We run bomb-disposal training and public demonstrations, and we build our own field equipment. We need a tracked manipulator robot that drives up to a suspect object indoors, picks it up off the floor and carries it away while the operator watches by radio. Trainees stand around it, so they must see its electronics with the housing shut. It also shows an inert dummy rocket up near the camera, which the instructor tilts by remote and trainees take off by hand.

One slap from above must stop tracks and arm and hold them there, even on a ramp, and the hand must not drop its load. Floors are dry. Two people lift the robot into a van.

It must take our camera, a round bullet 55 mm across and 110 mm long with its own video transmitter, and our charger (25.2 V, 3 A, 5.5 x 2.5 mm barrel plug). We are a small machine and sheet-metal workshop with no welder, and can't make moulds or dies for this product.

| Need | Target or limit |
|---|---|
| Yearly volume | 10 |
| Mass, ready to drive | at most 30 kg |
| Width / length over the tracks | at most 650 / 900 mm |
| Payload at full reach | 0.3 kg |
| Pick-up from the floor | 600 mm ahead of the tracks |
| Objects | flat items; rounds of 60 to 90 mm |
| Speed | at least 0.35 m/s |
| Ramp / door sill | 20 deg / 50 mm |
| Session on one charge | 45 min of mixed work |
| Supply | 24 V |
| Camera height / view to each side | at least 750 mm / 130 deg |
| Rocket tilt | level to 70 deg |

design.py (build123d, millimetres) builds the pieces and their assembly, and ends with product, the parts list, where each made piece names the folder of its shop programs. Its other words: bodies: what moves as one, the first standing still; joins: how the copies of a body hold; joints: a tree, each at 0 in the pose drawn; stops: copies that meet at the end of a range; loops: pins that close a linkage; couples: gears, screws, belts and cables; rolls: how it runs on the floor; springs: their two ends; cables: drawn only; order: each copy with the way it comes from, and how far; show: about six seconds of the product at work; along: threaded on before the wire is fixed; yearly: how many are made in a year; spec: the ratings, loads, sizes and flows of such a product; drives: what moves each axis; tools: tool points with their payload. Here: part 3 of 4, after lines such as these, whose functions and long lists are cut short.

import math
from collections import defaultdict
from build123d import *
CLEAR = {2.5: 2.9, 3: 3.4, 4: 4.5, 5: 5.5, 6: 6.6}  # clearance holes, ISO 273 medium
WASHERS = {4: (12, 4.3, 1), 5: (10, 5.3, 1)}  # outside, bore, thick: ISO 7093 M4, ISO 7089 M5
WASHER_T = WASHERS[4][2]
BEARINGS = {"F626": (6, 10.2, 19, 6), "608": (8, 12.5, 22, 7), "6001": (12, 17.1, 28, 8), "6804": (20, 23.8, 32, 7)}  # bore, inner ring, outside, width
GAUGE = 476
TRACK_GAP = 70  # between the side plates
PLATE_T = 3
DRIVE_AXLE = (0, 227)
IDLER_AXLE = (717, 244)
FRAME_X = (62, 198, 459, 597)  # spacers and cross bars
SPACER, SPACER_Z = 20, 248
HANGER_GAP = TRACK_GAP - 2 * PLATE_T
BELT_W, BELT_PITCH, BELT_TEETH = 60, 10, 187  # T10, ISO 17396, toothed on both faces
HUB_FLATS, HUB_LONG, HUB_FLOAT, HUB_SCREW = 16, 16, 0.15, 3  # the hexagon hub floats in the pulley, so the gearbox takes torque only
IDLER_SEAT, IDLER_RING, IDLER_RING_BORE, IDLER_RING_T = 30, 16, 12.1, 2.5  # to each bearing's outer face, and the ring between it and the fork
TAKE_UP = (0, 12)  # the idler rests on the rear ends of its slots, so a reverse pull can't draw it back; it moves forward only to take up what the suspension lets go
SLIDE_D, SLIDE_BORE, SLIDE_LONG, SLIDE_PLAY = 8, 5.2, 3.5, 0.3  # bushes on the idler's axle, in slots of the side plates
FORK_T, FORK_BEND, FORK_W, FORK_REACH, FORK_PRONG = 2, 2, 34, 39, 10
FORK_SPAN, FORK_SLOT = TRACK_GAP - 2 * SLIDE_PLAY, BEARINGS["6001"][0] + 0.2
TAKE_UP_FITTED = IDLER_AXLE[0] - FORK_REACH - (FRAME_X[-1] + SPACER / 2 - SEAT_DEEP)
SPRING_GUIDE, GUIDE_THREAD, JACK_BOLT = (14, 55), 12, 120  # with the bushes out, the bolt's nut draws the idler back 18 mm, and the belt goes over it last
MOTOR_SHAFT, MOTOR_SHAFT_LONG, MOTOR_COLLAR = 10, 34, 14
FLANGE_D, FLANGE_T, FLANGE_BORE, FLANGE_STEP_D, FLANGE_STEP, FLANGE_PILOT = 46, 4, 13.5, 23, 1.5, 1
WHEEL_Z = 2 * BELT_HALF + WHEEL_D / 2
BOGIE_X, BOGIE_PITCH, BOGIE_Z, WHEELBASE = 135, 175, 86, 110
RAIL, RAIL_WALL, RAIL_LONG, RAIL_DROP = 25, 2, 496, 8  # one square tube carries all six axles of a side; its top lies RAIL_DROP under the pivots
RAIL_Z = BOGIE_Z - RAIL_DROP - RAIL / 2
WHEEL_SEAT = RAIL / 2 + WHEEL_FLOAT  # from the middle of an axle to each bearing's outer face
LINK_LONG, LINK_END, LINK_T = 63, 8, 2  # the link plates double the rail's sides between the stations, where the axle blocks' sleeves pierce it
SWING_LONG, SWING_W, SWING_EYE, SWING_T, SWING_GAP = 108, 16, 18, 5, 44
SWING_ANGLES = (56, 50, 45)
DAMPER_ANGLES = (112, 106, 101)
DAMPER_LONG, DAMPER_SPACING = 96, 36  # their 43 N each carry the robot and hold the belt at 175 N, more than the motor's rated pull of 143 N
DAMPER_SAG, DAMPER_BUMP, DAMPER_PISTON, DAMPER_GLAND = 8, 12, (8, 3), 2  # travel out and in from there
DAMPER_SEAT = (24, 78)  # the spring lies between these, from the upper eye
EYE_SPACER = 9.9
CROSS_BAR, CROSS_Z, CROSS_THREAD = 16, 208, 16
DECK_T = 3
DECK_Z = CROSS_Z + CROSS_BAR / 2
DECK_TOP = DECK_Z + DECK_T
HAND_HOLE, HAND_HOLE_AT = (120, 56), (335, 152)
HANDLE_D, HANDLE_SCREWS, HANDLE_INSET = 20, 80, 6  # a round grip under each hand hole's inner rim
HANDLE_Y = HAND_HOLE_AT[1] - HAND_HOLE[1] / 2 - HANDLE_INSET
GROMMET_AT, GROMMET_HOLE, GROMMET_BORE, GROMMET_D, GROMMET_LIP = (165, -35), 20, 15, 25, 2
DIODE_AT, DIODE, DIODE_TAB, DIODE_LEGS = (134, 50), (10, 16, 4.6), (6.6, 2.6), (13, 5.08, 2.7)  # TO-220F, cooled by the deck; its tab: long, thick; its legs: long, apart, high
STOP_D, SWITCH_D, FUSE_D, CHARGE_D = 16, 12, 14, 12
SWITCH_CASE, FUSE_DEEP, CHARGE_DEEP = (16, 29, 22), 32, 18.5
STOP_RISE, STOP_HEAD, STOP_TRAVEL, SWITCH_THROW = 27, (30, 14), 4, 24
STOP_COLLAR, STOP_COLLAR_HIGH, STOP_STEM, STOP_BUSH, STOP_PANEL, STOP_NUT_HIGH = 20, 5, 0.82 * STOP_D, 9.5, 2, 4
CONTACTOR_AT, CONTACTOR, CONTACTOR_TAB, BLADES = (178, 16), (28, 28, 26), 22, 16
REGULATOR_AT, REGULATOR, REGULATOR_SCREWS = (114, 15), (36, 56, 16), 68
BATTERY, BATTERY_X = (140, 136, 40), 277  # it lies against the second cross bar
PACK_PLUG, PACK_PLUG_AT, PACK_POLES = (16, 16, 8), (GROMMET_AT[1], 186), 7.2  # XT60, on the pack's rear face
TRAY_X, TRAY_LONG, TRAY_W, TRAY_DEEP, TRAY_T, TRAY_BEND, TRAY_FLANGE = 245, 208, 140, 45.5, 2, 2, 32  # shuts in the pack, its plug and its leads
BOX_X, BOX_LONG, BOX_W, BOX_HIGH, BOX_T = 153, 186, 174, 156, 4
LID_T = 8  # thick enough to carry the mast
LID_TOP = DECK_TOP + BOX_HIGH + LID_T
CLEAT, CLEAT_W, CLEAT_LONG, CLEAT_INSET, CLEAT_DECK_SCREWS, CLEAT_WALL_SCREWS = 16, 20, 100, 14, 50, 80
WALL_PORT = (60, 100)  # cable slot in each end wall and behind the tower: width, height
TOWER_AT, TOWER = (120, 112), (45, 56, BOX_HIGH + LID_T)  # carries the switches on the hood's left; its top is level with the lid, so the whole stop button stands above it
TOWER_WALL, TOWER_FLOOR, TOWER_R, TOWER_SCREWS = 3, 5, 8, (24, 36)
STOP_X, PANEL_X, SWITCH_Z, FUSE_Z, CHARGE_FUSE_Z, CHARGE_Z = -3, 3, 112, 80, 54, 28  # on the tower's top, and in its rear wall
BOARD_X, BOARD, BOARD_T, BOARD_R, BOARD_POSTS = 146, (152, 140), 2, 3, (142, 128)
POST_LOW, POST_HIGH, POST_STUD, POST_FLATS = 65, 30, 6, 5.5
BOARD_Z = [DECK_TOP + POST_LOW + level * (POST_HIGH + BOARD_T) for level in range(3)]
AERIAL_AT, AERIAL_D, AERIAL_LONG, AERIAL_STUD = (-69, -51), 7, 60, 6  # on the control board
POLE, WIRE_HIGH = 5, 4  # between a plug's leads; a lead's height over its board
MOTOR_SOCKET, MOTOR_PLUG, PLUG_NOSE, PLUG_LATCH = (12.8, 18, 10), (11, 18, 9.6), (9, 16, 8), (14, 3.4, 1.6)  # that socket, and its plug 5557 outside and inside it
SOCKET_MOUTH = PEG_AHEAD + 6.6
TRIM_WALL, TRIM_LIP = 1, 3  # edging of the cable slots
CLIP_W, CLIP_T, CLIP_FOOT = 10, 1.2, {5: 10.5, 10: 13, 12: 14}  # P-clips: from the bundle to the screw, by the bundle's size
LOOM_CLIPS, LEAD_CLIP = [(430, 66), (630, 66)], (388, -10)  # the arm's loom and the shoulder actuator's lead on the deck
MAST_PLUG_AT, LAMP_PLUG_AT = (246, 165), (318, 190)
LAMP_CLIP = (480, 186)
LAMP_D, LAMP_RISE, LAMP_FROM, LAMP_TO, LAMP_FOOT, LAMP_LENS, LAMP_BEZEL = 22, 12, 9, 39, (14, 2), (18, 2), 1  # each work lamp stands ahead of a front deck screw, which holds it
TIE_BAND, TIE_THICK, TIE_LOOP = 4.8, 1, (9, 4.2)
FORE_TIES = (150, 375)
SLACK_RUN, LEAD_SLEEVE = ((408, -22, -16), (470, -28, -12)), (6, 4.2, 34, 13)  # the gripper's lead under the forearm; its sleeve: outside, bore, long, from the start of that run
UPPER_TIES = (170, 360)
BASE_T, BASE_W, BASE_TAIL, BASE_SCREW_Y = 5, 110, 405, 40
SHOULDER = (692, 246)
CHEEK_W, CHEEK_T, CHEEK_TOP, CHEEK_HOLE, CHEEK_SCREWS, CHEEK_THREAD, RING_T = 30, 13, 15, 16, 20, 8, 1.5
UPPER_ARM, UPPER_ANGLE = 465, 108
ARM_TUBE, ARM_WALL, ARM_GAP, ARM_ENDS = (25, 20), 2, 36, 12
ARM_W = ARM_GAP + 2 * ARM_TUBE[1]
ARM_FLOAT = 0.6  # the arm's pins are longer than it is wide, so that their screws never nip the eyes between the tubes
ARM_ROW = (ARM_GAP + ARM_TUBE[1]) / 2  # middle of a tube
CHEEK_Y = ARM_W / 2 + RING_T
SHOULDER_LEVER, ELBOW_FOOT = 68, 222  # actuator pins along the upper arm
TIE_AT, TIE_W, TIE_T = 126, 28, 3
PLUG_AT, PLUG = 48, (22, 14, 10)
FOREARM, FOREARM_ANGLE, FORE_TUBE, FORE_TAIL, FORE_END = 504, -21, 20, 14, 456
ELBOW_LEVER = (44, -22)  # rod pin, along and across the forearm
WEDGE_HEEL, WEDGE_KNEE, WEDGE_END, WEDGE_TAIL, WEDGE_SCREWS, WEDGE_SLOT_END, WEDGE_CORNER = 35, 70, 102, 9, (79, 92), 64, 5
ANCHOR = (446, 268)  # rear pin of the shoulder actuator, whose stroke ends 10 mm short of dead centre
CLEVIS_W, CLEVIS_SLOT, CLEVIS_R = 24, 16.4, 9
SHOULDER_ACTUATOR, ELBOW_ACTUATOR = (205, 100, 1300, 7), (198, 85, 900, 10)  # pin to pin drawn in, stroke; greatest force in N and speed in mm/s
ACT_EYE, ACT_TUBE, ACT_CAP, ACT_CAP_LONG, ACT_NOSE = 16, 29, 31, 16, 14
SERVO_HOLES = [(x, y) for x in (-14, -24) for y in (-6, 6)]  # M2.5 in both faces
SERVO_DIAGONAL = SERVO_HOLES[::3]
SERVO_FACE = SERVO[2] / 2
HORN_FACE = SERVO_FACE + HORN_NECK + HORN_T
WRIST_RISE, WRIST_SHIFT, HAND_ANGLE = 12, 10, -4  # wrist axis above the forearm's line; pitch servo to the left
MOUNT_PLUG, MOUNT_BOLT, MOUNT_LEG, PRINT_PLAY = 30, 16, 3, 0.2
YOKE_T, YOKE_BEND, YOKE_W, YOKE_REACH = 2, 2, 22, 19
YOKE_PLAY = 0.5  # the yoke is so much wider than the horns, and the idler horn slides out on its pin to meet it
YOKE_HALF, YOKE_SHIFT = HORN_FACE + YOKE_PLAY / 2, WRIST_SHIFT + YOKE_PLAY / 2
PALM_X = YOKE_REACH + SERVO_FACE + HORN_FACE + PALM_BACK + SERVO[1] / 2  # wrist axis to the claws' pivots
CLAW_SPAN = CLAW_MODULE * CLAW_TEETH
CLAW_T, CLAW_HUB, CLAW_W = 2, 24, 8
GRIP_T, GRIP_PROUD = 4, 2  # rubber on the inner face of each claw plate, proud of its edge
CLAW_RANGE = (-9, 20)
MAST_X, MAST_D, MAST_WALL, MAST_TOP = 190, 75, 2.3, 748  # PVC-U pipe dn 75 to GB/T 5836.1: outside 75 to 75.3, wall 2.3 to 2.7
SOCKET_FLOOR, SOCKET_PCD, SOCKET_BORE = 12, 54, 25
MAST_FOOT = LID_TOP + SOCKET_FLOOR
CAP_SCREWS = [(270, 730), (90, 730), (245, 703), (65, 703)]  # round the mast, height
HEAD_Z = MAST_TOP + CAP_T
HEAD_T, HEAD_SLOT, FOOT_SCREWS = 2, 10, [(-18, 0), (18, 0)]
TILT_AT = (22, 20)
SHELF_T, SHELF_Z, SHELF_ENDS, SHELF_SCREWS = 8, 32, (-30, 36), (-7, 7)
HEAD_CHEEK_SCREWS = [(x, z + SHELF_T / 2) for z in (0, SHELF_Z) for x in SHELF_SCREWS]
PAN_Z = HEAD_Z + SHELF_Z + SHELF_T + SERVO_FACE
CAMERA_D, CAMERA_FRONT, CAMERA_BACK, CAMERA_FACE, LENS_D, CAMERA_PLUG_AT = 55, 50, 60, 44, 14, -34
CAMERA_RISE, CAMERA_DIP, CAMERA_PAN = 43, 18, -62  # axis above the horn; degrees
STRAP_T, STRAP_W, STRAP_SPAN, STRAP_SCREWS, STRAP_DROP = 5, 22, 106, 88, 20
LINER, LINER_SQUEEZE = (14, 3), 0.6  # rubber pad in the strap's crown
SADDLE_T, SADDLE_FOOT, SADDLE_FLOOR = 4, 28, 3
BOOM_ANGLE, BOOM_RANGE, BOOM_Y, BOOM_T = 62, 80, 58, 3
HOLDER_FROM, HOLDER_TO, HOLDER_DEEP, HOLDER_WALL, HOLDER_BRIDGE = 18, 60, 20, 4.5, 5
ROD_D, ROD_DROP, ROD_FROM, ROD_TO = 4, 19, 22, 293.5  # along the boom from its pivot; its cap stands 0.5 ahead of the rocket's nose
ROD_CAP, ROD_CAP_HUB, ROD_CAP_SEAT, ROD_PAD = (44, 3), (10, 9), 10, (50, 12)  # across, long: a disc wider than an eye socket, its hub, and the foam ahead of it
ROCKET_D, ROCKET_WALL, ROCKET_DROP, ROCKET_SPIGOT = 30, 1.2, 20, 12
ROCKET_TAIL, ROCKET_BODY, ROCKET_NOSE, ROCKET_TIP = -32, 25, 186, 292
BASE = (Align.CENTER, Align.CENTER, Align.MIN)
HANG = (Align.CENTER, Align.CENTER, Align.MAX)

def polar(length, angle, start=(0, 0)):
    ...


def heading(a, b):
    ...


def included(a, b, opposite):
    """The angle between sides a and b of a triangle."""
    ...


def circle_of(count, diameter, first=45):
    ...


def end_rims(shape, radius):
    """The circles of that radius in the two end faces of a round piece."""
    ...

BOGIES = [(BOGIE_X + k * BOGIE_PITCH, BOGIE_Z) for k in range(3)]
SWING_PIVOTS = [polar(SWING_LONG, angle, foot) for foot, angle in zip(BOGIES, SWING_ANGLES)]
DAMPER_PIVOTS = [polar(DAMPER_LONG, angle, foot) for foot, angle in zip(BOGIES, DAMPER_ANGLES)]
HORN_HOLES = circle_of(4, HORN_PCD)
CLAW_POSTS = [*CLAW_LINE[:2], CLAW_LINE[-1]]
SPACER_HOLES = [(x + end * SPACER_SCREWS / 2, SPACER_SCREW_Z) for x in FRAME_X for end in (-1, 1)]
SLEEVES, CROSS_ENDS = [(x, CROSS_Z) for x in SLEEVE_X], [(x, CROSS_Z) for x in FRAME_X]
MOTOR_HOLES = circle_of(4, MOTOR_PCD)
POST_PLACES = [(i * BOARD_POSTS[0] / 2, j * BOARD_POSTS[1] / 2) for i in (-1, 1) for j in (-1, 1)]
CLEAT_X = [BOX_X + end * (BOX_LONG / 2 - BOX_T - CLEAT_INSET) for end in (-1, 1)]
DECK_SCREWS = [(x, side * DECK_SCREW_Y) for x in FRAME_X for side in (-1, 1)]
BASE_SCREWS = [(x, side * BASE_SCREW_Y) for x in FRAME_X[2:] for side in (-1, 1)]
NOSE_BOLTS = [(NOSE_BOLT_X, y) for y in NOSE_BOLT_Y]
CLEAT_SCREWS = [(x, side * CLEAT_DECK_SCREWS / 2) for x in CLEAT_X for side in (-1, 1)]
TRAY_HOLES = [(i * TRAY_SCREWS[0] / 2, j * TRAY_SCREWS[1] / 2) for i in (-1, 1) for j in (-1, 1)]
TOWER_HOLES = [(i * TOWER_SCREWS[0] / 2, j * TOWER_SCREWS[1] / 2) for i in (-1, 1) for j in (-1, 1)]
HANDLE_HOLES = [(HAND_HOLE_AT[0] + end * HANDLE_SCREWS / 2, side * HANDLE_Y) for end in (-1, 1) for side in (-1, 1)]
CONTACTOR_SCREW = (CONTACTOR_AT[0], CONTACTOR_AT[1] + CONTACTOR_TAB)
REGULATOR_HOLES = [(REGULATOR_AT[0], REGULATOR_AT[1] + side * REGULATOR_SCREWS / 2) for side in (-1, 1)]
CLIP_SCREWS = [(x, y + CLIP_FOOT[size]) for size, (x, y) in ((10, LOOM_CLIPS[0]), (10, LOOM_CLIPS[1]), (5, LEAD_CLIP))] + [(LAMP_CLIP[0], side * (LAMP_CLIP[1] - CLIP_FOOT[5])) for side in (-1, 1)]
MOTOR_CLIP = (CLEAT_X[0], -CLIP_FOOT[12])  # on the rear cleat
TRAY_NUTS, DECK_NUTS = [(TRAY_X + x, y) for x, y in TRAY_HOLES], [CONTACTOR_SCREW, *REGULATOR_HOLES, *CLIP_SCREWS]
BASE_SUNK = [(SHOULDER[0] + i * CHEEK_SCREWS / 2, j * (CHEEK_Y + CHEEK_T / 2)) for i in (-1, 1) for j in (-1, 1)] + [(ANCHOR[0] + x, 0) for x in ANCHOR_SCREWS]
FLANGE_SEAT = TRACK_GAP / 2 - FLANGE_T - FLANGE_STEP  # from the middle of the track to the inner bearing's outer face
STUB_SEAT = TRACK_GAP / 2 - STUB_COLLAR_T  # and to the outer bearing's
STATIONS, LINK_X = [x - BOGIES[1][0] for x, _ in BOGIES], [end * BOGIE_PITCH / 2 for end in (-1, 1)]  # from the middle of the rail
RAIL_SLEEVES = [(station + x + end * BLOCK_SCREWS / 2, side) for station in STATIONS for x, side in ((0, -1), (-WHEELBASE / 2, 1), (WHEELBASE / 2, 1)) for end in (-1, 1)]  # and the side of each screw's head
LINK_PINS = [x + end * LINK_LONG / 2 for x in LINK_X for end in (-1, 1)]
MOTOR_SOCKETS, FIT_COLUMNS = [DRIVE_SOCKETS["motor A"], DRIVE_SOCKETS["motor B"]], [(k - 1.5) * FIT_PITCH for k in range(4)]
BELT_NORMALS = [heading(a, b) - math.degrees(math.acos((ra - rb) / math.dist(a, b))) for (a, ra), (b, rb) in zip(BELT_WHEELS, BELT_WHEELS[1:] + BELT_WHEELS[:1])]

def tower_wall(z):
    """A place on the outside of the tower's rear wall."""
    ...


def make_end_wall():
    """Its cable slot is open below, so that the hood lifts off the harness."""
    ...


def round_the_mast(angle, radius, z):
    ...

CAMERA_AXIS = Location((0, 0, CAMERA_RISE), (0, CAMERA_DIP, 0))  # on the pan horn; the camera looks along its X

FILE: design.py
def make_fuse_holder():
    with BuildPart() as holder:
        Cylinder(FUSE_D / 2 + 2, 3, align=BASE)
        Cylinder(FUSE_D / 2, 14, align=BASE)
        Cylinder(FUSE_D / 2, 10, align=HANG)
        Cylinder(FUSE_D / 2 - 1, FUSE_DEEP, align=HANG)
    return holder.part


def make_charging_socket():
    with BuildPart() as jack:
        Cylinder(CHARGE_D / 2 + 1, 2, align=BASE)
        Cylinder(CHARGE_D / 2, 14, align=HANG)
        Box(CHARGE_D / 2, 2, CHARGE_DEEP, align=HANG)  # solder tags
        with Locations((0, 0, 2)):
            Hole(6.3 / 2, 10)
        with Locations((0, 0, 1)):
            Cylinder(2.5 / 2, 9, align=HANG)
    return jack.part


def make_grommet():
    """The deck's top is z = 0."""
    with BuildPart() as grommet:
        with Locations((0, 0, GROMMET_LIP / 2), (0, 0, -DECK_T - GROMMET_LIP / 2)):
            Cylinder(GROMMET_D / 2, GROMMET_LIP)
        fillet(grommet.edges(), 0.4 * GROMMET_LIP)
        Cylinder(GROMMET_HOLE / 2, DECK_T, align=HANG)
        Hole(GROMMET_BORE / 2)
        fillet(end_rims(grommet.part, GROMMET_BORE / 2), 0.2 * GROMMET_LIP)
    return grommet.part


def make_board_post(length, stud=0):
    with BuildPart() as post:
        with BuildSketch():
            RegularPolygon(POST_FLATS / 2, 6, major_radius=False)
        extrude(amount=length)
        with Locations((0, 0, length)):
            Hole(3 / 2, 8)
        if stud:
            Cylinder(3 / 2, stud, align=HANG)
        else:
            Cylinder(3 / 2, 8, align=BASE, mode=Mode.SUBTRACT)
    return post.part


def make_cable_tie(high, wide):
    """Round a tube along X, with the leads under it at +Y."""
    half = [(-high / 2, wide / 2), (high / 2, wide / 2), (high / 2 + TIE_LOOP[1], TIE_LOOP[0] / 2)]
    with BuildPart() as tie:
        with BuildSketch(Plane.YZ):
            inside = Polygon(*half, *[(y, -z) for y, z in half[::-1]], align=None)
            offset(amount=TIE_THICK)
            add(inside, mode=Mode.SUBTRACT)
        extrude(amount=TIE_BAND / 2, both=True)
        with Locations((0, -high / 2, 0)):
            Box(TIE_BAND + 2, 4, 6, align=(Align.CENTER, Align.MAX, Align.CENTER))
    return tie.part


def make_slot_edging():
    """In the end wall's coordinates."""
    with BuildPart() as edging:
        for grow, thick, mode in ((TRIM_LIP, BOX_T + 2 * TRIM_WALL, Mode.ADD), (-TRIM_WALL, 2 * BOX_T, Mode.SUBTRACT)):
            with BuildSketch():
                SlotOverall(2 * (WALL_PORT[1] + grow), WALL_PORT[0] + 2 * grow, rotation=90)
            extrude(amount=thick / 2, both=True, mode=mode)
        add(make_end_wall(), mode=Mode.SUBTRACT)
        split(bisect_by=Plane.XZ.offset(-CLEAT - 1), keep=Keep.BOTTOM)
    return edging.part


def make_cable_clip(size):
    """Stands round a bundle along X, with its foot at +Y."""
    outside = size / 2 + CLIP_T
    with BuildPart() as clip:
        with BuildSketch(Plane.YZ):
            Rectangle(CLIP_FOOT[size] + CLIP_W / 2, 2 * CLIP_T, align=(Align.MIN, Align.MIN))
            with Locations((0, outside)):
                Circle(outside)
                Circle(size / 2, mode=Mode.SUBTRACT)
        extrude(amount=CLIP_W / 2, both=True)
        with Locations((0, CLIP_FOOT[size])):
            Hole(CLEAR[4] / 2)
    return clip.part


def make_aerial():
    with BuildPart() as aerial:
        Cylinder(AERIAL_D / 2, AERIAL_LONG, align=BASE)
        fillet(aerial.edges().group_by(Axis.Z)[-1], 3)
        Cylinder(AERIAL_D / 2 + 1, 9, align=BASE)
        Cylinder(AERIAL_STUD / 2, 6, align=HANG)
    return aerial.part


# ================================================================ layout: where each copy stands, what it moves with, and when it goes in
PLACES, BODIES = defaultdict(list), defaultdict(list, frame=[])
JOINS, JOINTS, LOOPS, COUPLES, STOPS, SPRINGS, DRIVES, ROLLERS, GROUPS, ORDER = ([] for _ in range(10))
ENDS = (-1, 1)
UP, DOWN, AHEAD = (0, 0, 1), (0, 0, -1), (1, 0, 0)
WORLD = Location()


def upright(x, z, angle=0, y=0):
    """A frame in a fore-and-aft upright plane: X at that angle above forward, Z to the robot's right."""
    return Location((x, y, z), (90, 0, angle))


def facing(frame, point, way, x_dir=None):
    return frame * Location(Plane(origin=Vector(point), x_dir=x_dir, z_dir=way))


def spot(frame, point=(0, 0, 0)):
    return [round(v, 4) for v in (frame * Location(Vector(point))).position]


def pointing(frame, way=UP):
    return [round(v, 6) for v in (frame * Location(Vector(way))).position - frame.position]


def copy_of(body, piece, place):
    PLACES[piece].append(place)
    BODIES[body].append(name := f"{piece}-{len(PLACES[piece])}")
    return name


def step(steps, names, frame, way=UP, travel=60):
    steps.append({"put": list(names), "from": pointing(frame, way), "travel": travel})
    return names


def fit(steps, body, piece, place, way=UP, travel=60):
    """One copy, brought in from way, in its own coordinates."""
    return step(steps, [copy_of(body, piece, place)], place, way, travel)[0]


def fit_all(steps, body, piece, frame, points, way=UP, travel=60):
    """Like copies, side by side, whose Z points along way."""
    return step(steps, [copy_of(body, piece, facing(frame, point, way)) for point in points], frame, way, travel)


def group(name):
    GROUPS.append({"group": name, "steps": []})
    return GROUPS[-1]["steps"]


def join(a, b, how):
    JOINS.append([a, b, how])


def joint(name, kind, on, frame, axis, **more):
    JOINTS.append({"name": name, "type": kind, "on": on, "moves": name, "at": spot(frame), "axis": pointing(frame, axis), **more})


def loop(a, b, frame):
    LOOPS.append({"between": [a, b], "at": spot(frame), "axis": pointing(frame)})


def bearing(steps, number, place, shaft_body, housing_body, travel=60):
    return step(steps, [copy_of(shaft_body, f"Inner ring {number}", place), copy_of(housing_body, f"Outer ring {number}", place)], place, UP, travel)


def end_screws(steps, body, frame, half, washer=False):
    """The M4 screws in both ends of a pin."""
    for end in ENDS:
        if washer:
            fit(steps, body, "Washer M4", facing(frame, (0, 0, end * half), (0, 0, end)))
        fit(steps, body, "Screw M4x8", facing(frame, (0, 0, end * (half + WASHER_T * washer)), (0, 0, end)))


def washered(steps, body, size, piece, frame, points, way=UP, travel=60):
    """Screws or nuts, each on its washer."""
    fit_all(steps, body, f"Washer M{size}", frame, points, way, travel)
    fit_all(steps, body, piece, frame * Pos(Vector(way) * WASHERS[size][2]), points, way, travel)


def build_axle(name, rail, frame):
    steps = group(name)
    fit(steps, rail, "Axle block", frame)
    axle = fit(steps, name, "Wheel axle", frame, travel=80)
    for end in ENDS:
        inner, _ = bearing(steps, "F626", facing(frame, (0, 0, end * (WHEEL_SEAT - BEARINGS["F626"][3])), (0, 0, end)), name, rail)
        wheel = fit(steps, name, "Road wheel", facing(frame, (0, 0, end * WHEEL_SEAT), (0, 0, end)))
        JOINS.extend([[inner, axle, "press"], [wheel, axle, "press"]])
    joint(name, "hinge", rail, frame, DOWN)
    return wheel


def build_damper(steps, name, swing, top, end, travel):
    frame = top * Pos(0, 0, end * DAMPER_SPACING / 2)
    body, rod = copy_of(name, "Damper body", frame), copy_of(f"{name} rod", "Damper rod", frame)
    spring = copy_of(name, "Damper spring", facing(frame, (DAMPER_SEAT[0], 0, 0), AHEAD))
    step(steps, [body, rod, spring], frame, (0, 0, end), travel)
    joint(name, "hinge", "frame", frame, DOWN)
    joint(f"{name} rod", "slide", name, frame, (-1, 0, 0))
    loop(f"{name} rod", swing, frame * Pos(DAMPER_LONG, 0, 0))
    SPRINGS.append({"copy": spring, "from": [name, spot(frame, (DAMPER_SEAT[0], 0, 0))], "to": [f"{name} rod", spot(frame, (DAMPER_SEAT[1], 0, 0))]})
    return body, rod

def build_station(steps, name, rail, ear, k, y):
    """A swing arm and its two dampers, on a pivot block of the rail. The three arms of a side move as one, and the front dampers reach their ends first."""
    swing = f"{name} swing"
    foot, bar = upright(*BOGIES[k], y=y), upright(*BOGIES[k], SWING_ANGLES[k], y)
    eye, top = bar * Pos(SWING_LONG, 0, 0), upright(*DAMPER_PIVOTS[k], DAMPER_ANGLES[k] + 180, y)
    if k == len(BOGIES) - 1:
        reach = math.dist(SWING_PIVOTS[k], DAMPER_PIVOTS[k])
        span = [round(included(SWING_LONG, reach, DAMPER_LONG) - included(SWING_LONG, reach, DAMPER_LONG + travel), 2) for travel in (DAMPER_SAG, -DAMPER_BUMP)]
        joint(swing, "hinge", "frame", eye, DOWN, range=span)  # it droops only with the belt off
        joint(rail, "hinge", swing, foot, DOWN)
    else:
        span = []
        joint(swing, "hinge", "frame", eye, DOWN)
        loop(swing, rail, foot)
    for end in ENDS:
        join(fit(steps, rail, "Flanged bush", facing(foot, (0, 0, end * RAIL / 2), (0, 0, end))), ear, "press")
    fit(steps, swing, "Foot pin", foot, travel=80)
    for end, which in zip(ENDS, ("left", "right")):
        body, rod = build_damper(steps, f"{name} {which} damper", swing, top, end, 60)
        if end < 0:
            fit(steps, "frame", "Damper pin", top, travel=80)
        fit(steps, "frame", "Eye spacer", top * Pos(0, 0, end * (HANGER_GAP - EYE_SPACER) / 2), (0, 0, end))
    STOPS.extend({"joint": swing, "at": end, "between": [body, rod]} for end in span)
    for end in ENDS:
        seat = facing(eye, (0, 0, end * SWING_GAP / 2), (0, 0, -end))
        if end > 0:
            fit(steps, "frame", "Swing pin", eye, travel=80)
            bush = fit(steps, swing, "Flanged bush", seat, DOWN)
        side = fit(steps, swing, "Swing bar", bar * Pos(0, 0, end * (SWING_GAP + SWING_T) / 2), (0, 0, end))
        if end < 0:
            bush = fit(steps, swing, "Flanged bush", seat)
        join(bush, side, "press")
        fit(steps, swing, "Screw M4x12", facing(foot, (0, 0, end * (SWING_GAP / 2 + SWING_T)), (0, 0, end)))


def build_suspension(hand, y):
    """One rigid rail with six axles, on three swing arms between two hanger plates."""
    names, rail, middle = [f"{hand} {which}" for which in ("rear", "middle", "front")], f"{hand} rail", upright(BOGIES[1][0], RAIL_Z, y=y)
    axles = [(f"{name} {which} axle", upright(x + end * WHEELBASE / 2, WHEEL_Z, y=y)) for name, (x, _) in zip(names, BOGIES) for which, end in zip(("trailing", "leading"), ENDS)]
    wheels = [(axle, build_axle(axle, rail, frame)) for axle, frame in axles]

    steps = group(rail)
    fit(steps, rail, "Bogie rail", middle)
    ears = [fit(steps, rail, "Pivot block", upright(*foot, y=y), (0, 1, 0)) for foot in BOGIES]
    for side in ENDS:
        for axle, _ in axles if side > 0 else []:
            step(steps, [f"@{axle}"], middle, (0, -1, 0))
        for piece in ("Crush sleeve", "Screw M4x35"):
            fit_all(steps, rail, piece, middle, [(x, side * RAIL / 2, 0) for x, head in RAIL_SLEEVES if head == side], (0, side, 0))
    fit_all(steps, rail, "Link pin", middle, [(x, 0, 0) for x in LINK_PINS], travel=80)
    for end in ENDS:
        step(steps, [copy_of(rail, "Link plate", middle * Pos(x, 0, end * (RAIL + LINK_T) / 2)) for x in LINK_X], middle, (0, 0, end))
        fit_all(steps, rail, "Screw M4x8", middle, [(x, 0, end * (RAIL / 2 + LINK_T)) for x in LINK_PINS], (0, 0, end))
    for k, (name, ear) in enumerate(zip(names, ears)):
        build_station(steps, name, rail, ear, k, y)

    track, steps = upright(0, 0, y=y), group(f"{hand} suspension")
    for end in ENDS:
        fit(steps, "frame", "Hanger plate", track * Pos(0, 0, end * (HANGER_GAP + PLATE_T) / 2), (0, 0, end))
        if end < 0:
            step(steps, [f"@{rail}"], track, UP, 100)
            fit_all(steps, "frame", "Hanger sleeve", track, SLEEVES)
        fit_all(steps, "frame", "Screw M4x10", track, [(*pivot, end * TRACK_GAP / 2) for pivot in SWING_PIVOTS + DAMPER_PIVOTS], (0, 0, end))
    return wheels


def build_take_up(hand, track):
    """The idler in its sprung fork, with the spring's seat: a cartridge that its nut holds together."""
    idler, slide, axis = f"{hand} idler", f"{hand} take-up", track * Pos(*IDLER_AXLE)
    steps = group(idler)
    roller = fit(steps, idler, "Idler", axis)
    fit(steps, slide, "Idler axle", axis, travel=90)
    for end in ENDS:
        _, outer = bearing(steps, "6001", facing(axis, (0, 0, end * (IDLER_SEAT - BEARINGS["6001"][3])), (0, 0, end)), slide, idler)
        join(outer, roller, "press")
        fit(steps, slide, "Idler ring", facing(axis, (0, 0, end * (IDLER_SEAT + IDLER_RING_T / 2)), (0, 0, end)))

    steps, web = group(slide), facing(axis, (-FORK_REACH, 0, 0), AHEAD, UP)
    back, seat = web * Rot(180, 0, 0), FRAME_X[-1] - IDLER_AXLE[0] + FORK_REACH
    fit(steps, slide, "Idler fork", web)
    fit(steps, slide, "Jack bolt", web * Pos(0, 0, FORK_T), travel=JACK_BOLT + 10)
    fit(steps, slide, "Spring guide", back, travel=JACK_BOLT + 10)
    spring = fit(steps, slide, "Take-up spring", back, travel=JACK_BOLT + 10)
    fit(steps, "frame", "Spring seat", web * Pos(0, 0, seat), DOWN)
    fit(steps, slide, "Lock nut M6", back * Pos(0, 0, SPACER / 2 - seat + TAKE_UP[1] + 1))
    step(steps, [f"@{idler}"], axis, AHEAD)
    joint(slide, "slide", "frame", axis, AHEAD, range=list(TAKE_UP))
    joint(idler, "hinge", slide, axis, DOWN)
    SPRINGS.append({"copy": spring, "from": [slide, spot(back)], "to": ["frame", spot(back, (0, 0, TAKE_UP_FITTED))]})
    return roller


def build_track(hand, side):
    """Built up on the hull, from the inner plate outward; each layer is screwed fast before the next."""
    y, out = side * GAUGE / 2, -side  # out: the sign of outward along the track frame's Z
    track, outward, inward = upright(0, 0, y=y), (0, 0, out), (0, 0, -out)
    drive, idler, slide, half = f"{hand} track", f"{hand} idler", f"{hand} take-up", TRACK_GAP / 2
    at = lambda place, depth, way, x_dir=AHEAD: facing(track, (*place, out * depth), way, x_dir)
    screws = lambda steps, piece, places, depth, way: fit_all(steps, "frame", piece, track, [(*place, out * depth) for place in places], way)
    keyed = (*polar(1, BELT_NORMALS[-1]), 0)
    wheels = build_suspension(hand, y)
    roller = build_take_up(hand, track)

    steps = group(f"{hand} pulley")
    pulley = fit(steps, drive, "Drive pulley", at(DRIVE_AXLE, 0, inward, keyed))
    for number, place in (("6804", at(DRIVE_AXLE, BEARINGS["6804"][3] - FLANGE_SEAT, inward)), ("6001", at(DRIVE_AXLE, STUB_SEAT - BEARINGS["6001"][3], outward))):
        join(bearing(steps, number, place, "frame", drive)[1], pulley, "press")

    steps = group(f"{hand} track unit")
    inner_plate = fit(steps, "frame", "Inner plate", track * Pos(0, 0, -out * (half + PLATE_T / 2)))
    motor = [copy_of("frame", "Gear motor", at(DRIVE_AXLE, -half - PLATE_T, outward)), copy_of(drive, "Motor shaft", at(DRIVE_AXLE, -half - PLATE_T, outward, keyed))]
    step(steps, motor, track, inward)
    fit(steps, "frame", "Motor flange", at(DRIVE_AXLE, -half, outward))
    screws(steps, "Sunk screw M4x16", [(DRIVE_AXLE[0] + u, DRIVE_AXLE[1] + v) for u, v in MOTOR_HOLES], FLANGE_T - half, outward)
    hub = at(DRIVE_AXLE, MOTOR_SHAFT_LONG - half - PLATE_T, inward, keyed)
    fit(steps, drive, "Drive hub", hub, DOWN)
    fit(steps, drive, "Hub set screw", facing(hub, (0, HUB_FLATS / 2, HUB_LONG / 2), (0, 1, 0)), travel=20)
    step(steps, [copy_of("frame", "Plate spacer", track * Pos(x, SPACER_Z, 0)) for x in FRAME_X[:-1]], track, outward)
    step(steps, [f"@{slide}"], track, outward, 100)
    screws(steps, "Screw M4x12", SPACER_HOLES, -half - PLATE_T, inward)

    step(ORDER, [f"@{hand} track unit"], track, outward, 200)
    screws(ORDER, "Screw M5x16", CROSS_ENDS, -half, outward)
    step(ORDER, [f"@{hand} suspension"], track, outward, 100)
    screws(ORDER, "Screw M4x12", SLEEVES, -half - PLATE_T, inward)
    step(ORDER, [f"@{hand} pulley"], track, outward, 100)
    fit(ORDER, "frame", "Stub axle", at(DRIVE_AXLE, half, inward), DOWN)
    belt = fit(ORDER, "frame", "Track belt", track * Pos(0, 0, -BELT_W / 2), outward, 100)
    fit(ORDER, "frame", "Outer plate" if side < 0 else "Left outer plate", track * Pos(0, 0, out * (half + PLATE_T / 2)), outward)
    screws(ORDER, "Sunk screw M4x12", SPACER_HOLES + SLEEVES, half + PLATE_T, outward)
    fit(ORDER, "frame", "Black screw M5x12", at(DRIVE_AXLE, half + PLATE_T, outward))
    for end, way in ((1, outward), (-1, inward)):
        bush = fit(ORDER, slide, "Slide bush", at(IDLER_AXLE, end * (FORK_SPAN + SLIDE_LONG) / 2, way) * Rot(180, 0, 0), DOWN)
        fit(ORDER, slide, "Black screw M5x12", at(IDLER_AXLE, end * (FORK_SPAN / 2 + SLIDE_LONG), way))

    joint(drive, "hinge", "frame", track * Pos(*DRIVE_AXLE), DOWN)
    STOPS.extend({"joint": slide, "at": end, "between": [bush, inner_plate]} for end in TAKE_UP)
    COUPLES.extend({"follows": name, "drive": drive, "between": [wheel, pulley], "belt": belt} for name, wheel in [(idler, roller), *wheels])
    DRIVES.append({"joint": drive, "by": motor, "rated": 5, "peak": 10, "speed": 720, "brake": True})
    ROLLERS.extend(map(list, wheels))


TOWER_FOOT = Pos(*TOWER_AT, DECK_TOP) * Rot(0, 0, -90)
STOP = TOWER_FOOT * Pos(STOP_X, 0, TOWER[2])
SWITCH, FUSE_HOLDER, CHARGE_FUSE, CHARGER = (TOWER_FOOT * Location(tower_wall(z)) for z in (SWITCH_Z, FUSE_Z, CHARGE_FUSE_Z, CHARGE_Z))


def build_tower():
    steps, way_out = group("switch tower"), pointing(TOWER_FOOT, (50, 0, 0))
    fit(steps, "frame", "Switch tower", TOWER_FOOT)
    step(steps, [copy_of("frame", "Stop button", STOP), copy_of("stop button", "Stop mushroom", STOP)], WORLD)
    fit(steps, "frame", "Stop button nut", STOP * Pos(0, 0, STOP_PANEL - TOWER_WALL), DOWN, 15)
    fit(steps, "frame", "Stop contacts", STOP, AHEAD)
    joint("stop button", "slide", "frame", STOP, DOWN, range=[0, STOP_TRAVEL], holds_by=["Stop mushroom-1", "Stop button-1"])
    case = SWITCH * Pos(0, 0, -TOWER_WALL)
    lever = case * Pos(0, 0, 7) * Rot(SWITCH_THROW / 2, 0, 0)
    step(steps, [copy_of("frame", "Main switch", case), copy_of("main switch", "Switch lever", lever)], case, DOWN)
    steps[-1]["path"] = [pointing(case, (0, 0, -26)), way_out]
    fit(steps, "frame", "Switch nut", SWITCH)
    joint("main switch", "hinge", "frame", lever, (-1, 0, 0), range=[0, SWITCH_THROW], holds_by=["Switch lever-1", "Main switch-1"])
    for piece, nut, place, deep in (("Fuse holder", "Fuse holder nut", FUSE_HOLDER, FUSE_DEEP), ("Charging fuse holder", "Fuse holder nut", CHARGE_FUSE, FUSE_DEEP),
                                    ("Charging socket", "Switch nut", CHARGER, CHARGE_DEEP)):
        fit(steps, "frame", piece, place)
        fit(steps, "frame", nut, facing(place, (0, 0, -TOWER_WALL), DOWN, AHEAD))
        steps[-1]["path"] = [pointing(place, (0, 0, -deep)), way_out]
    step(ORDER, ["@switch tower"], WORLD)
    for x, y in TOWER_HOLES:
        fit(ORDER, "frame", "Lock nut M4", TOWER_FOOT * Pos(x, y, TOWER_FLOOR), AHEAD)
    fit_all(ORDER, "frame", "Screw M4x16", TOWER_FOOT * Pos(0, 0, -DECK_T), TOWER_HOLES, DOWN)


def build_chassis():
    deck, top = Pos(0, 0, DECK_Z), Pos(0, 0, DECK_TOP)
    plate = fit(ORDER, "frame", "Deck", deck)
    for frame, places, way in ((top, TRAY_NUTS, UP), (deck, DECK_NUTS, DOWN)):
        JOINS.extend([nut, plate, "press"] for nut in fit_all(ORDER, "frame", "Clinch nut M4", frame, places, way))
    step(ORDER, [copy_of("frame", "Cross bar", Pos(x, 0, CROSS_Z)) for x in FRAME_X], WORLD, DOWN)
    fit_all(ORDER, "frame", "Screw M5x12", top, DECK_SCREWS[:-2])
    for place in DECK_SCREWS[-2:]:
        lamp = top * Pos(*place)
        step(ORDER, [copy_of("frame", "Work lamp", lamp), copy_of("frame", "Work lamp lens", facing(lamp, (LAMP_TO - LAMP_BEZEL, 0, LAMP_RISE), AHEAD))], WORLD)
        fit(ORDER, "frame", "Screw M5x16", lamp * Pos(0, 0, LAMP_FOOT[1]))
    step(ORDER, [copy_of("frame", "Hand grip", deck * Pos(HAND_HOLE_AT[0], side * HANDLE_Y, -HANDLE_D / 2)) for side in ENDS], WORLD, DOWN)
    fit_all(ORDER, "frame", "Screw M4x16", top, HANDLE_HOLES)
    join(fit(ORDER, "frame", "Grommet", top * Pos(*GROMMET_AT)), plate, "snap")

    join(fit(ORDER, "frame", "Mast plug", top * Pos(*MAST_PLUG_AT) * Rot(0, 0, 90)), plate, "glue")
    for side in ENDS:
        join(fit(ORDER, "frame", "Lamp plug", top * Pos(LAMP_PLUG_AT[0], side * LAMP_PLUG_AT[1])), plate, "glue")
    fit(ORDER, "frame", "Charging diode", top * Pos(*DIODE_AT))
    fit(ORDER, "frame", "Screw M3x12", top * Pos(*DIODE_AT, DIODE_TAB[1]))
    fit_all(ORDER, "frame", "Lock nut M3", deck, [DIODE_AT], DOWN)
    build_tower()

    fit(ORDER, "frame", "Contactor", top * Pos(*CONTACTOR_AT))
    fit(ORDER, "frame", "Servo regulator", top * Pos(*REGULATOR_AT))
    fit_all(ORDER, "frame", "Screw M4x8", top * Pos(0, 0, 2), [CONTACTOR_SCREW, *REGULATOR_HOLES])
    step(ORDER, [copy_of("frame", "Box cleat", top * Pos(x, 0, CLEAT / 2) * Rot(0, 0, turn)) for x, turn in zip(CLEAT_X, (180, 0))], WORLD)
    fit_all(ORDER, "frame", "Screw M4x12", deck, CLEAT_SCREWS, DOWN)
    fit(ORDER, "frame", "Cable clip 12", top * Pos(*MOTOR_CLIP, CLEAT))
    fit(ORDER, "frame", "Screw M4x10", top * Pos(CLEAT_X[0], 0, CLEAT + 2 * CLIP_T))
    fit_all(ORDER, "frame", "Long board post", top * Pos(BOARD_X, 0), POST_PLACES)
    fit_all(ORDER, "frame", "Screw M3x8", deck * Pos(BOARD_X, 0), POST_PLACES, DOWN)
    for piece, z in zip(("Drive board", "Arm board"), BOARD_Z):
        steps = group(piece.lower())
        board = fit(steps, "frame", piece, Pos(BOARD_X, 0, z))
        for x, y in MOTOR_SOCKETS:
            pins = Pos(BOARD_X + x, y, z + BOARD_T)
            header, _ = step(steps, [copy_of("frame", "Motor socket", pins), copy_of("frame", "Motor plug", pins * Pos(SOCKET_MOUTH, 0, MOTOR_SOCKET[2] / 2))], WORLD)
            join(header, board, "solder")
        step(ORDER, [f"@{piece.lower()}"], WORLD)
        fit_all(ORDER, "frame", "Board post", Pos(BOARD_X, 0, z + BOARD_T), POST_PLACES)
    steps, control = group("control board"), Pos(BOARD_X, 0, BOARD_Z[2])
    fit(steps, "frame", "Control board", control)
    fit(steps, "frame", "Aerial", control * Pos(*AERIAL_AT, BOARD_T))
    fit(steps, "frame", "Aerial nut", facing(control, AERIAL_AT, DOWN))
    step(ORDER, ["@control board"], WORLD)
    fit_all(ORDER, "frame", "Screw M3x8", Pos(BOARD_X, 0, BOARD_Z[2] + BOARD_T), POST_PLACES)


def build_battery():
    steps, floor = group("battery"), Pos(BATTERY_X, 0, DECK_Z - TRAY_DEEP)
    fit(steps, "frame", "Battery tray", Pos(TRAY_X, 0, DECK_Z - TRAY_DEEP - TRAY_T))
    plug = Pos(BATTERY_X - (BATTERY[0] + PACK_PLUG[0]) / 2, PACK_PLUG_AT[0], PACK_PLUG_AT[1] - PACK_PLUG[2] / 2)
    battery, _ = step(steps, [copy_of("frame", "Battery", floor), copy_of("frame", "Battery plug", plug)], WORLD)
    join(fit(steps, "frame", "Battery pad", floor * Pos(0, 0, BATTERY[2])), battery, "glue")
    step(ORDER, ["@battery"], WORLD, DOWN, 80)
    fit_all(ORDER, "frame", "Screw M4x8", Pos(TRAY_X, 0, DECK_Z - TRAY_T), TRAY_HOLES, DOWN)


SERVO_DRIVE = {"rated": 1.2, "peak": 3.5}


def servo(steps, name, on, frame, way, span, speed, turn=0, idler=None):
    """A servo with its horn, turned by turn, and the joint that it drives. idler: how far its second horn stands out on its pin."""
    parts = [copy_of(on, "Servo", frame), copy_of(name, "Servo horn", frame * Rot(0, 0, turn))]
    if idler is not None:
        parts.append(copy_of(name, "Servo horn", frame * Rot(0, 0, turn) * Rot(180, 0, 0) * Pos(0, 0, idler)))
    step(steps, parts, frame, way)
    joint(name, "hinge", on, frame, UP, range=list(span))
    DRIVES.append({"joint": name, "by": parts[:2], "speed": speed, **SERVO_DRIVE})


def servo_screws(steps, body, frame, holes, height, ends=ENDS, screw=None):
    screw = screw or ("Screw M2.5x6" if holes is HORN_HOLES else "Screw M2.5x8")  # a metal horn, or the plastic case
    for end in ends:
        fit_all(steps, body, screw, frame, [(*hole, end * height) for hole in holes], (0, 0, end), 30)


UPPER = upright(*SHOULDER, UPPER_ANGLE)
ELBOW = polar(UPPER_ARM, UPPER_ANGLE, SHOULDER)
FORE = upright(*ELBOW, FOREARM_ANGLE)
WRIST = FORE * Pos(FOREARM, WRIST_RISE, -WRIST_SHIFT)
HAND = WRIST * Pos(0, 0, WRIST_SHIFT) * Rot(0, 0, HAND_ANGLE - FOREARM_ANGLE)
PALM = facing(HAND, (PALM_X, 0, 0), (0, 1, 0), AHEAD)
SHOULDER_PINS = ANCHOR, polar(SHOULDER_LEVER, UPPER_ANGLE, SHOULDER)
ELBOW_PINS = polar(ELBOW_FOOT, UPPER_ANGLE, SHOULDER), polar(math.hypot(*ELBOW_LEVER), FOREARM_ANGLE + heading((0, 0), ELBOW_LEVER), ELBOW)
SHOULDER_RAM = upright(*ANCHOR, heading(*SHOULDER_PINS))
ELBOW_RAM = upright(*ELBOW_PINS[0], heading(*ELBOW_PINS)) * Rot(180, 0, 0)


def actuator(steps, name, on, hinge, pivot, frame, pins, sizes, sense):
    """A linear actuator between two pins, and the hinge that it turns that way as it extends. Range, torque and speed follow from the triangle; the torque is that at the shortest lever."""
    (drawn_in, stroke, force, speed), length, title = sizes, math.dist(*pins), name.capitalize()
    case, rod = f"{name} actuator", f"{name} rod"
    parts = [copy_of(case, f"{title} actuator", frame), copy_of(rod, f"{title} rod", frame * Pos(length, 0, 0)),
             copy_of(case, f"{title} actuator cap", facing(frame, (drawn_in - ACT_NOSE - ACT_CAP_LONG, 0, 0), AHEAD))]
    step(steps, parts, frame, (0, 1, 0), 120)
    foot, crank = (math.dist(pivot, place) for place in pins)
    ends = {span: included(foot, crank, span) for span in (drawn_in, drawn_in + stroke)}
    lever = min(foot * crank * math.sin(math.radians(angle)) / span for span, angle in ends.items()) / 1000
    joint(name, "hinge", on, hinge, UP, range=sorted(round(sense * (angle - included(foot, crank, length)), 1) for angle in ends.values()))
    joint(case, "hinge", on, frame, UP)
    joint(rod, "slide", case, frame, AHEAD)
    loop(rod, name, frame * Pos(length, 0, 0))
    DRIVES.append({"joint": name, "by": parts[:2], "rated": int(force * lever), "peak": int(force * lever), "speed": round(math.degrees(speed / crank)), "brake": True})


def eye_pin(steps, body, frame):
    """The pin across the upper arm that carries an actuator's eye between two spacers."""
    for end in ENDS:
        fit(steps, body, "Eye spacer", frame * Pos(0, 0, end * (ARM_GAP - EYE_SPACER) / 2), (0, -1, 0))
    fit(steps, body, "Arm pin", frame, travel=100)
    end_screws(steps, body, frame, (ARM_W + ARM_FLOAT) / 2, True)


def build_hand():
    pivot = CLAW_SPAN / 2
    steps = group("hand")
    fit(steps, "wrist pitch", "Wrist yoke", facing(HAND, (YOKE_REACH, 0, -YOKE_SHIFT), (-1, 0, 0), UP))
    roll = facing(HAND, (YOKE_REACH + SERVO_FACE, 0, 0), AHEAD, UP)
    servo(steps, "wrist roll", "wrist pitch", roll, UP, (-90, 90), 90)
    servo_screws(steps, "wrist pitch", roll, SERVO_HOLES, SERVO_FACE + YOKE_T, (-1,))
    fit(steps, "wrist roll", "Palm", PALM, AHEAD)
    servo_screws(steps, "wrist roll", roll, HORN_HOLES, HORN_FACE + MOUNT_LEG, (1,))
    grip = PALM * Pos(0, pivot, 0) * Rot(0, 0, 90)
    servo(steps, "gripper", "wrist roll", grip, (0, -1, 0), CLAW_RANGE, 25, -90, 0)
    servo_screws(steps, "wrist roll", grip, SERVO_DIAGONAL, SERVO_FACE + MOUNT_LEG)
    driven, idle = PALM * Pos(0, pivot, 0), PALM * Pos(0, -pivot, 0) * Rot(180, 0, 0)
    fit(steps, "idle claw", "Claw pin", idle)
    plates = []
    for body, piece, frame in (("gripper", "Driven claw", driven), ("idle claw", "Idle claw", idle)):
        for end in ENDS:
            plates.append(fit(steps, body, piece, frame * Pos(0, 0, end * (HORN_FACE + CLAW_T / 2)), (0, 0, end)))
            if end < 0:
                fit_all(steps, body, "Claw post", frame, CLAW_POSTS)
                pads = [fit(steps, body, "Grip pad", frame * Pos(0, 0, face * (HORN_FACE - GRIP_T / 2))) for face in ENDS]
            join(pads[end > 0], plates[-1], "glue")
            fit_all(steps, body, "Screw M3x6", frame, [(*p, end * (HORN_FACE + CLAW_T)) for p in CLAW_POSTS], (0, 0, end))
    servo_screws(steps, "gripper", driven, HORN_HOLES, HORN_FACE + CLAW_T)
    end_screws(steps, "idle claw", idle, HORN_FACE + CLAW_T)
    joint("idle claw", "hinge", "wrist roll", PALM * Pos(0, -pivot, 0), UP, range=[-CLAW_RANGE[1], -CLAW_RANGE[0]])
    COUPLES.append({"follows": "idle claw", "drive": "gripper", "ratio": -1, "between": [plates[2], plates[1]]})


def build_arm():
    build_hand()
    steps = group("forearm")
    tube = fit(steps, "elbow", "Forearm", FORE)
    join(fit(steps, "elbow", "Elbow bush", FORE), tube, "press")
    fit(steps, "elbow", "Elbow clevis", FORE, (0, -1, 0))
    fit_all(steps, "elbow", "Short crush sleeve", FORE, [(x, FORE_TUBE / 2, 0) for x in WEDGE_SCREWS], (0, 1, 0))
    fit_all(steps, "elbow", "Screw M4x45", FORE, [(x, -FORE_TUBE / 2 - WEDGE_TAIL, 0) for x in WEDGE_SCREWS], (0, -1, 0))
    fit(steps, "elbow", "Wrist mount", WRIST, AHEAD)
    washered(steps, "elbow", 4, "Screw M4x30", FORE, [(FORE_END - MOUNT_BOLT, FORE_TUBE / 2, 0)], (0, 1, 0))
    washered(steps, "elbow", 4, "Lock nut M4", FORE, [(x, FORE_TUBE / 2, 0) for x in WEDGE_SCREWS], (0, 1, 0))
    washered(steps, "elbow", 4, "Lock nut M4", FORE, [(FORE_END - MOUNT_BOLT, -FORE_TUBE / 2, 0)], (0, -1, 0))
    join(fit(steps, "elbow", "Hand plug", facing(FORE, (FORE_TIES[1], FORE_TUBE / 2, 0), (0, 1, 0), AHEAD)), tube, "glue")
    bend = HAND_ANGLE - FOREARM_ANGLE
    servo(steps, "wrist pitch", "elbow", WRIST, AHEAD, (-80 - bend, 80 - bend), 60, bend, YOKE_PLAY)
    servo_screws(steps, "elbow", WRIST, SERVO_DIAGONAL, SERVO_FACE + MOUNT_LEG)
    step(steps, ["@hand"], HAND, AHEAD)
    servo_screws(steps, "wrist pitch", HAND * Pos(0, 0, -YOKE_SHIFT), HORN_HOLES, YOKE_HALF + YOKE_T)

    steps = group("arm")
    front, rows = -ARM_TUBE[0] / 2, [end * ARM_ROW for end in ENDS]
    fit(steps, "shoulder", "Tie plate", facing(UPPER, (TIE_AT, front, 0), (0, -1, 0), AHEAD))
    tubes = step(steps, [copy_of("shoulder", "Upper arm tube", UPPER * Pos(0, 0, z)) for z in rows], UPPER, (0, 1, 0))
    fit_all(steps, "shoulder", "Crush sleeve", UPPER, [(TIE_AT, -front, z) for z in rows], (0, 1, 0))
    fit_all(steps, "shoulder", "Screw M4x35", UPPER, [(TIE_AT, front - TIE_T, z) for z in rows], (0, -1, 0))
    fit_all(steps, "shoulder", "Lock nut M4", UPPER, [(TIE_AT, -front, z) for z in rows], (0, 1, 0))
    join(fit(steps, "shoulder", "Arm plug", facing(UPPER, (PLUG_AT, front, rows[0]), (0, -1, 0), AHEAD)), tubes[0], "glue")
    fit(steps, "shoulder", "Shoulder spacer", UPPER, (0, -1, 0))
    fit(steps, "shoulder", "Shoulder pin", UPPER, travel=110)
    for end in ENDS:
        seat = upright(*SHOULDER) * Rot(0, 90 + 90 * end, 0) * Pos(0, 0, -CHEEK_Y)
        fit(steps, "shoulder", "Bearing ring", UPPER * Pos(0, 0, end * (ARM_W + RING_T) / 2), (0, 0, end))
        _, outer = bearing(steps, "608", facing(UPPER, (0, 0, end * CHEEK_Y), (0, 0, end)), "shoulder", "frame")
        join(outer, fit(steps, "frame", "Shoulder cheek", seat, DOWN), "press")
    end_screws(steps, "shoulder", UPPER, CHEEK_Y + BEARINGS["608"][3], True)
    fit(steps, "frame", "Arm base", Pos(0, 0, DECK_TOP), DOWN)
    fit(steps, "frame", "Actuator anchor", upright(*ANCHOR), (0, 1, 0))
    fit_all(steps, "frame", "Sunk screw M4x12", Pos(0, 0, DECK_TOP), BASE_SUNK, DOWN)
    actuator(steps, "shoulder", "frame", UPPER, SHOULDER, SHOULDER_RAM, SHOULDER_PINS, SHOULDER_ACTUATOR, -1)
    steps[-1]["path"] = [pointing(SHOULDER_RAM, (0, 25, 0)), pointing(SHOULDER_RAM, (-150, 0, 0))]
    fit(steps, "frame", "Clevis pin", upright(*ANCHOR))
    end_screws(steps, "frame", upright(*ANCHOR), CLEVIS_W / 2, True)
    eye_pin(steps, "shoulder", UPPER * Pos(SHOULDER_LEVER, 0, 0))
    actuator(steps, "elbow", "shoulder", FORE, ELBOW, ELBOW_RAM, ELBOW_PINS, ELBOW_ACTUATOR, 1)
    eye_pin(steps, "shoulder", UPPER * Pos(ELBOW_FOOT, 0, 0))
    step(steps, ["@forearm"], FORE, (0, 1, 0), 100)
    fit(steps, "shoulder", "Arm pin", FORE, travel=100)
    end_screws(steps, "shoulder", FORE, (ARM_W + ARM_FLOAT) / 2, True)
    fit(steps, "elbow", "Clevis pin", FORE * Pos(*ELBOW_LEVER))
    end_screws(steps, "elbow", FORE * Pos(*ELBOW_LEVER), CLEVIS_W / 2, True)

    step(ORDER, ["@arm"], WORLD, UP, 150)
    fit_all(ORDER, "frame", "Screw M5x20", Pos(0, 0, DECK_TOP + BASE_T), BASE_SCREWS, travel=180)
    fit_all(ORDER, "frame", "Screw M4x20", Pos(0, 0, DECK_TOP + BASE_T), NOSE_BOLTS)
    fit_all(ORDER, "frame", "Lock nut M4", Pos(0, 0, DECK_Z), NOSE_BOLTS, DOWN)
    fit_all(ORDER, "frame", "Cable clip 10", Pos(0, 0, DECK_TOP), LOOM_CLIPS)
    fit(ORDER, "frame", "Cable clip 5", Pos(*LEAD_CLIP, DECK_TOP))
    for side in ENDS:
        fit(ORDER, "frame", "Cable clip 5", Pos(LAMP_CLIP[0], side * LAMP_CLIP[1], DECK_TOP) * Rot(0, 0, 90 + 90 * side))
    fit_all(ORDER, "frame", "Screw M4x8", Pos(0, 0, DECK_TOP + 2 * CLIP_T), CLIP_SCREWS)
    for body, piece, frame, places, host in (("shoulder", "Upper arm tie", UPPER * Pos(0, 0, rows[0]), UPPER_TIES, tubes[0]), ("elbow", "Forearm tie", FORE, FORE_TIES, tube)):
        ties = [copy_of(body, piece, frame * Pos(x, 0, 0)) for x in places]
        ORDER.append({"put": ties, "in_place": "tied"})
        JOINS.extend([tie, host, "tie"] for tie in ties)
    run = facing(FORE, SLACK_RUN[0], Vector(SLACK_RUN[1]) - Vector(SLACK_RUN[0]))
    ORDER.append({"put": [copy_of("elbow", "Lead sleeve", run * Pos(0, 0, LEAD_SLEEVE[3]))], "in_place": "threaded"})


HEAD = Pos(MAST_X, 0, HEAD_Z)
TILT = upright(MAST_X + TILT_AT[0], HEAD_Z + TILT_AT[1])
BOOM = TILT * Rot(0, 0, BOOM_ANGLE)
PAN = Pos(MAST_X, 0, PAN_Z)
SADDLE = PAN * Pos(0, 0, HORN_FACE) * Rot(0, 0, CAMERA_PAN)
CAMERA = SADDLE * CAMERA_AXIS

def build_mast():
    steps = group("pan drive")
    fit(steps, "frame", "Head shelf", HEAD * Pos(0, 0, SHELF_Z))
    servo(steps, "camera pan", "frame", PAN, UP, (-150 - CAMERA_PAN, 150 - CAMERA_PAN), 45, CAMERA_PAN)
    servo_screws(steps, "frame", PAN, SERVO_HOLES, SERVO_FACE + SHELF_T, (-1,), "Screw M2.5x14")

    steps = group("head")
    fit(steps, "frame", "Mast cap", Pos(MAST_X, 0, MAST_TOP))
    fit(steps, "frame", "Head foot", HEAD)
    fit_all(steps, "frame", "Sunk screw M4x16", HEAD * Pos(0, 0, SHELF_T), FOOT_SCREWS)
    cheeks = upright(MAST_X, HEAD_Z)
    for end in ENDS:
        fit(steps, "frame", "Head cheek", cheeks * Pos(0, 0, end * (SERVO_FACE + HEAD_T / 2)), (0, 0, end))
    servo_screws(steps, "frame", cheeks, HEAD_CHEEK_SCREWS[:2], SERVO_FACE + HEAD_T, screw="Screw M3x6")
    servo(steps, "boom tilt", "frame", TILT, AHEAD, (-BOOM_ANGLE, BOOM_RANGE - BOOM_ANGLE), 30, BOOM_ANGLE)
    servo_screws(steps, "frame", TILT, SERVO_DIAGONAL, SERVO_FACE + HEAD_T)
    step(steps, ["@pan drive"], WORLD, UP, 80)
    servo_screws(steps, "frame", cheeks, HEAD_CHEEK_SCREWS[2:], SERVO_FACE + HEAD_T, screw="Screw M3x6")
    holder = fit(steps, "boom tilt", "Boom arm", BOOM * Pos(0, 0, HORN_FACE))
    servo_screws(steps, "boom tilt", BOOM, HORN_HOLES, HORN_FACE + BOOM_T, (1,))
    join(fit(steps, "boom tilt", "Launch rod", facing(BOOM, (ROD_FROM, -ROD_DROP, BOOM_Y), AHEAD)), holder, "glue")
    fit(steps, "camera pan", "Camera saddle", SADDLE)
    servo_screws(steps, "camera pan", SADDLE, HORN_HOLES, SADDLE_FLOOR, (1,))
    camera = [copy_of("camera pan", "Camera", CAMERA), copy_of("camera pan", "Camera face", facing(CAMERA, (CAMERA_FRONT - 6, 0, 0), AHEAD)),
              copy_of("camera pan", "Camera lens", facing(CAMERA, (CAMERA_FRONT - 6, 0, 0), AHEAD)), copy_of("camera pan", "Camera plug", facing(CAMERA, (CAMERA_PLUG_AT, 3 - CAMERA_D / 2, 0), (0, -1, 0)))]
    step(steps, camera, CAMERA)
    pad = fit(steps, "camera pan", "Camera pad", CAMERA * Pos(0, 0, CAMERA_D / 2 - LINER_SQUEEZE))
    join(pad, fit(steps, "camera pan", "Camera strap", CAMERA, travel=80), "glue")
    fit_all(steps, "camera pan", "Screw M4x16", CAMERA, [(0, side * STRAP_SCREWS / 2, STRAP_T - STRAP_DROP) for side in ENDS])
    fit_all(steps, "camera pan", "Lock nut M4", CAMERA, [(0, side * STRAP_SCREWS / 2, -STRAP_DROP - SADDLE_T) for side in ENDS], DOWN, 20)

    steps, box = group("hood"), Pos(BOX_X, 0, DECK_TOP)
    lid = fit(steps, "frame", "Box lid", box * Pos(0, 0, BOX_HIGH))
    socket = fit(steps, "frame", "Mast socket", Pos(MAST_X, 0, LID_TOP))
    washered(steps, "frame", 5, "Screw M5x20", Pos(MAST_X, 0, LID_TOP - LID_T), circle_of(4, SOCKET_PCD), DOWN)
    ends = [facing(box, (end * (BOX_LONG - BOX_T) / 2, 0, 0), AHEAD, (0, 1, 0)) for end in ENDS]
    walls = step(steps, [copy_of("frame", "End wall", place) for place in ends], WORLD, DOWN)
    right, left = (box * upright(0, 0, y=side * (BOX_W - BOX_T) / 2) for side in ENDS)
    sides = step(steps, [copy_of("frame", "Side wall", right), copy_of("frame", "Left side wall", left)], WORLD, DOWN, 180)
    edgings = step(steps, [copy_of("frame", "Slot edging", place) for place in (*ends, left * Pos(TOWER_AT[0] - BOX_X, 0))], WORLD, DOWN, 120)
    JOINS.extend([edging, wall, "glue"] for edging, wall in zip(edgings, (*walls, sides[1])))
    JOINS.extend([[wall, lid, "glue"] for wall in walls + sides] + [[wall, other, "glue"] for wall in walls for other in sides])
    join(fit(steps, "frame", "Mast", Pos(MAST_X, 0, MAST_FOOT)), socket, "glue")
    step(steps, ["@head"], WORLD, UP, 80)
    for angle, z in CAP_SCREWS:
        fit(steps, "frame", "Black screw M4x12", Pos(MAST_X, 0) * Location(round_the_mast(angle, MAST_D / 2, z)))
    step(ORDER, ["@hood"], WORLD, UP, 220)
    for end in ENDS:
        fit_all(ORDER, "frame", "Screw M4x12", box, [(end * BOX_LONG / 2, side * CLEAT_WALL_SCREWS / 2, CLEAT / 2) for side in ENDS], (end, 0, 0), 130)

    steps = group("rocket")
    along = lambda x: facing(BOOM, (x, -ROD_DROP - ROCKET_DROP, BOOM_Y), AHEAD, DOWN)
    body = fit(steps, "rocket", "Rocket body", along(ROCKET_BODY))
    join(fit(steps, "rocket", "Rocket nose", along(ROCKET_NOSE)), body, "glue")
    join(fit(steps, "rocket", "Rocket fins", along(ROCKET_TAIL) * Rot(0, 0, 180), DOWN), body, "glue")
    step(ORDER, ["@rocket"], BOOM, AHEAD, 420)
    tip, run = facing(BOOM, (ROD_TO - ROD_CAP_SEAT, -ROD_DROP, BOOM_Y), AHEAD), ROD_TO - ROD_CAP_SEAT + ROD_CAP_HUB[1] - ROCKET_TIP
    cap = fit(ORDER, "boom tilt", "Rod cap", tip)
    join(cap, "Launch rod-1", "glue")
    join(fit(ORDER, "boom tilt", "Rod pad", tip * Pos(0, 0, ROD_CAP_HUB[1] + ROD_CAP[1])), cap, "glue")
    joint("rocket", "slide", "boom tilt", BOOM * Pos(HOLDER_TO, -ROD_DROP, BOOM_Y), AHEAD, range=[0, run], holds_by=[body, holder])  # its rear clip stands on the holder, and the cap leaves it only this play; by hand it unclips sideways
    STOPS.extend([{"joint": "rocket", "at": 0, "between": [body, holder]}, {"joint": "rocket", "at": run, "between": ["Rocket nose-1", cap]}])


build_chassis()
build_track("right", -1)
build_track("left", 1)
build_battery()
build_arm()
build_mast()


def parents_first(body):
    """The joints that hang on a body, each followed by those that hang on it."""
    return [each for first in JOINTS if first["on"] == body for each in (first, *parents_first(first["moves"]))]


def copies(piece, shape):
    return [place * shape for place in PLACES[piece]]


# ================================================================ harness
CABLES = []
RED, BLACK, PALE, GREY_SHEATH = "#c8281e plastic", "black rubber", "#e6e2dc plastic", "#77747c plastic"
POWER_D, MOTOR_CABLE_D, ACTUATOR_LEAD_D = 3.6, 6, 5  # 2.5 mm2; 2 x 0.75 and 6 x 0.14 mm2; 2 x 0.5 and 3 x 0.14 mm2
SERVO_LEAD_D, SIGNAL_D, LEAD_D, PIGTAIL_D = 4, 3.4, 3, 1.2
RISER_X, POWER_X, RISER_Y = 236, 227, 79  # in the gaps between the boards and the box's walls; the supply leads rise inside the others
UNDER_Z, LOOM_Z = PACK_PLUG_AT[1], 258  # runs in the battery's tray, and under the lowest board
WIRE_Z = [z + BOARD_T + WIRE_HIGH for z in BOARD_Z]


def cable(diameter, finish, *way, sweep=0):
    """A cable along a row of corners, (body, point) or a point of the frame, each rounded to 3.3 diameters or over the length sweep."""
    bodies, points = zip(*[(p[0], Vector(p[1])) if isinstance(p[0], str) else ("frame", Vector(p)) for p in way])
    legs = [b - a for a, b in zip(points, points[1:])]
    wanted = [0] + [max(sweep, 3.3 * diameter * math.tan(math.radians(a.get_angle(b)) / 2)) for a, b in zip(legs, legs[1:])] + [0]
    share = [min(1, leg.length / max(wanted[k] + wanted[k + 1], 1)) for k, leg in enumerate(legs)]
    marks = [(bodies[0], points[0], legs[0])]
    for k in range(1, len(legs)):
        back = wanted[k] * min(share[k - 1], share[k])
        marks += [(bodies[k], points[k] + way * back * leg.normalized(), leg) for way, leg in ((-1, legs[k - 1]), (1, legs[k]))]
    marks.append((bodies[-1], points[-1], legs[-1]))
    marks = [mark for mark, before in zip(marks, [None] + marks) if not before or (mark[1] - before[1]).length > 1]
    CABLES.append({"d": diameter, "finish": finish, "through": [[body, spot(WORLD, point), pointing(WORLD, leg.normalized())] for body, point, leg in marks]})


def on(body, frame, *points):
    return [(body, spot(frame, point)) for point in points]
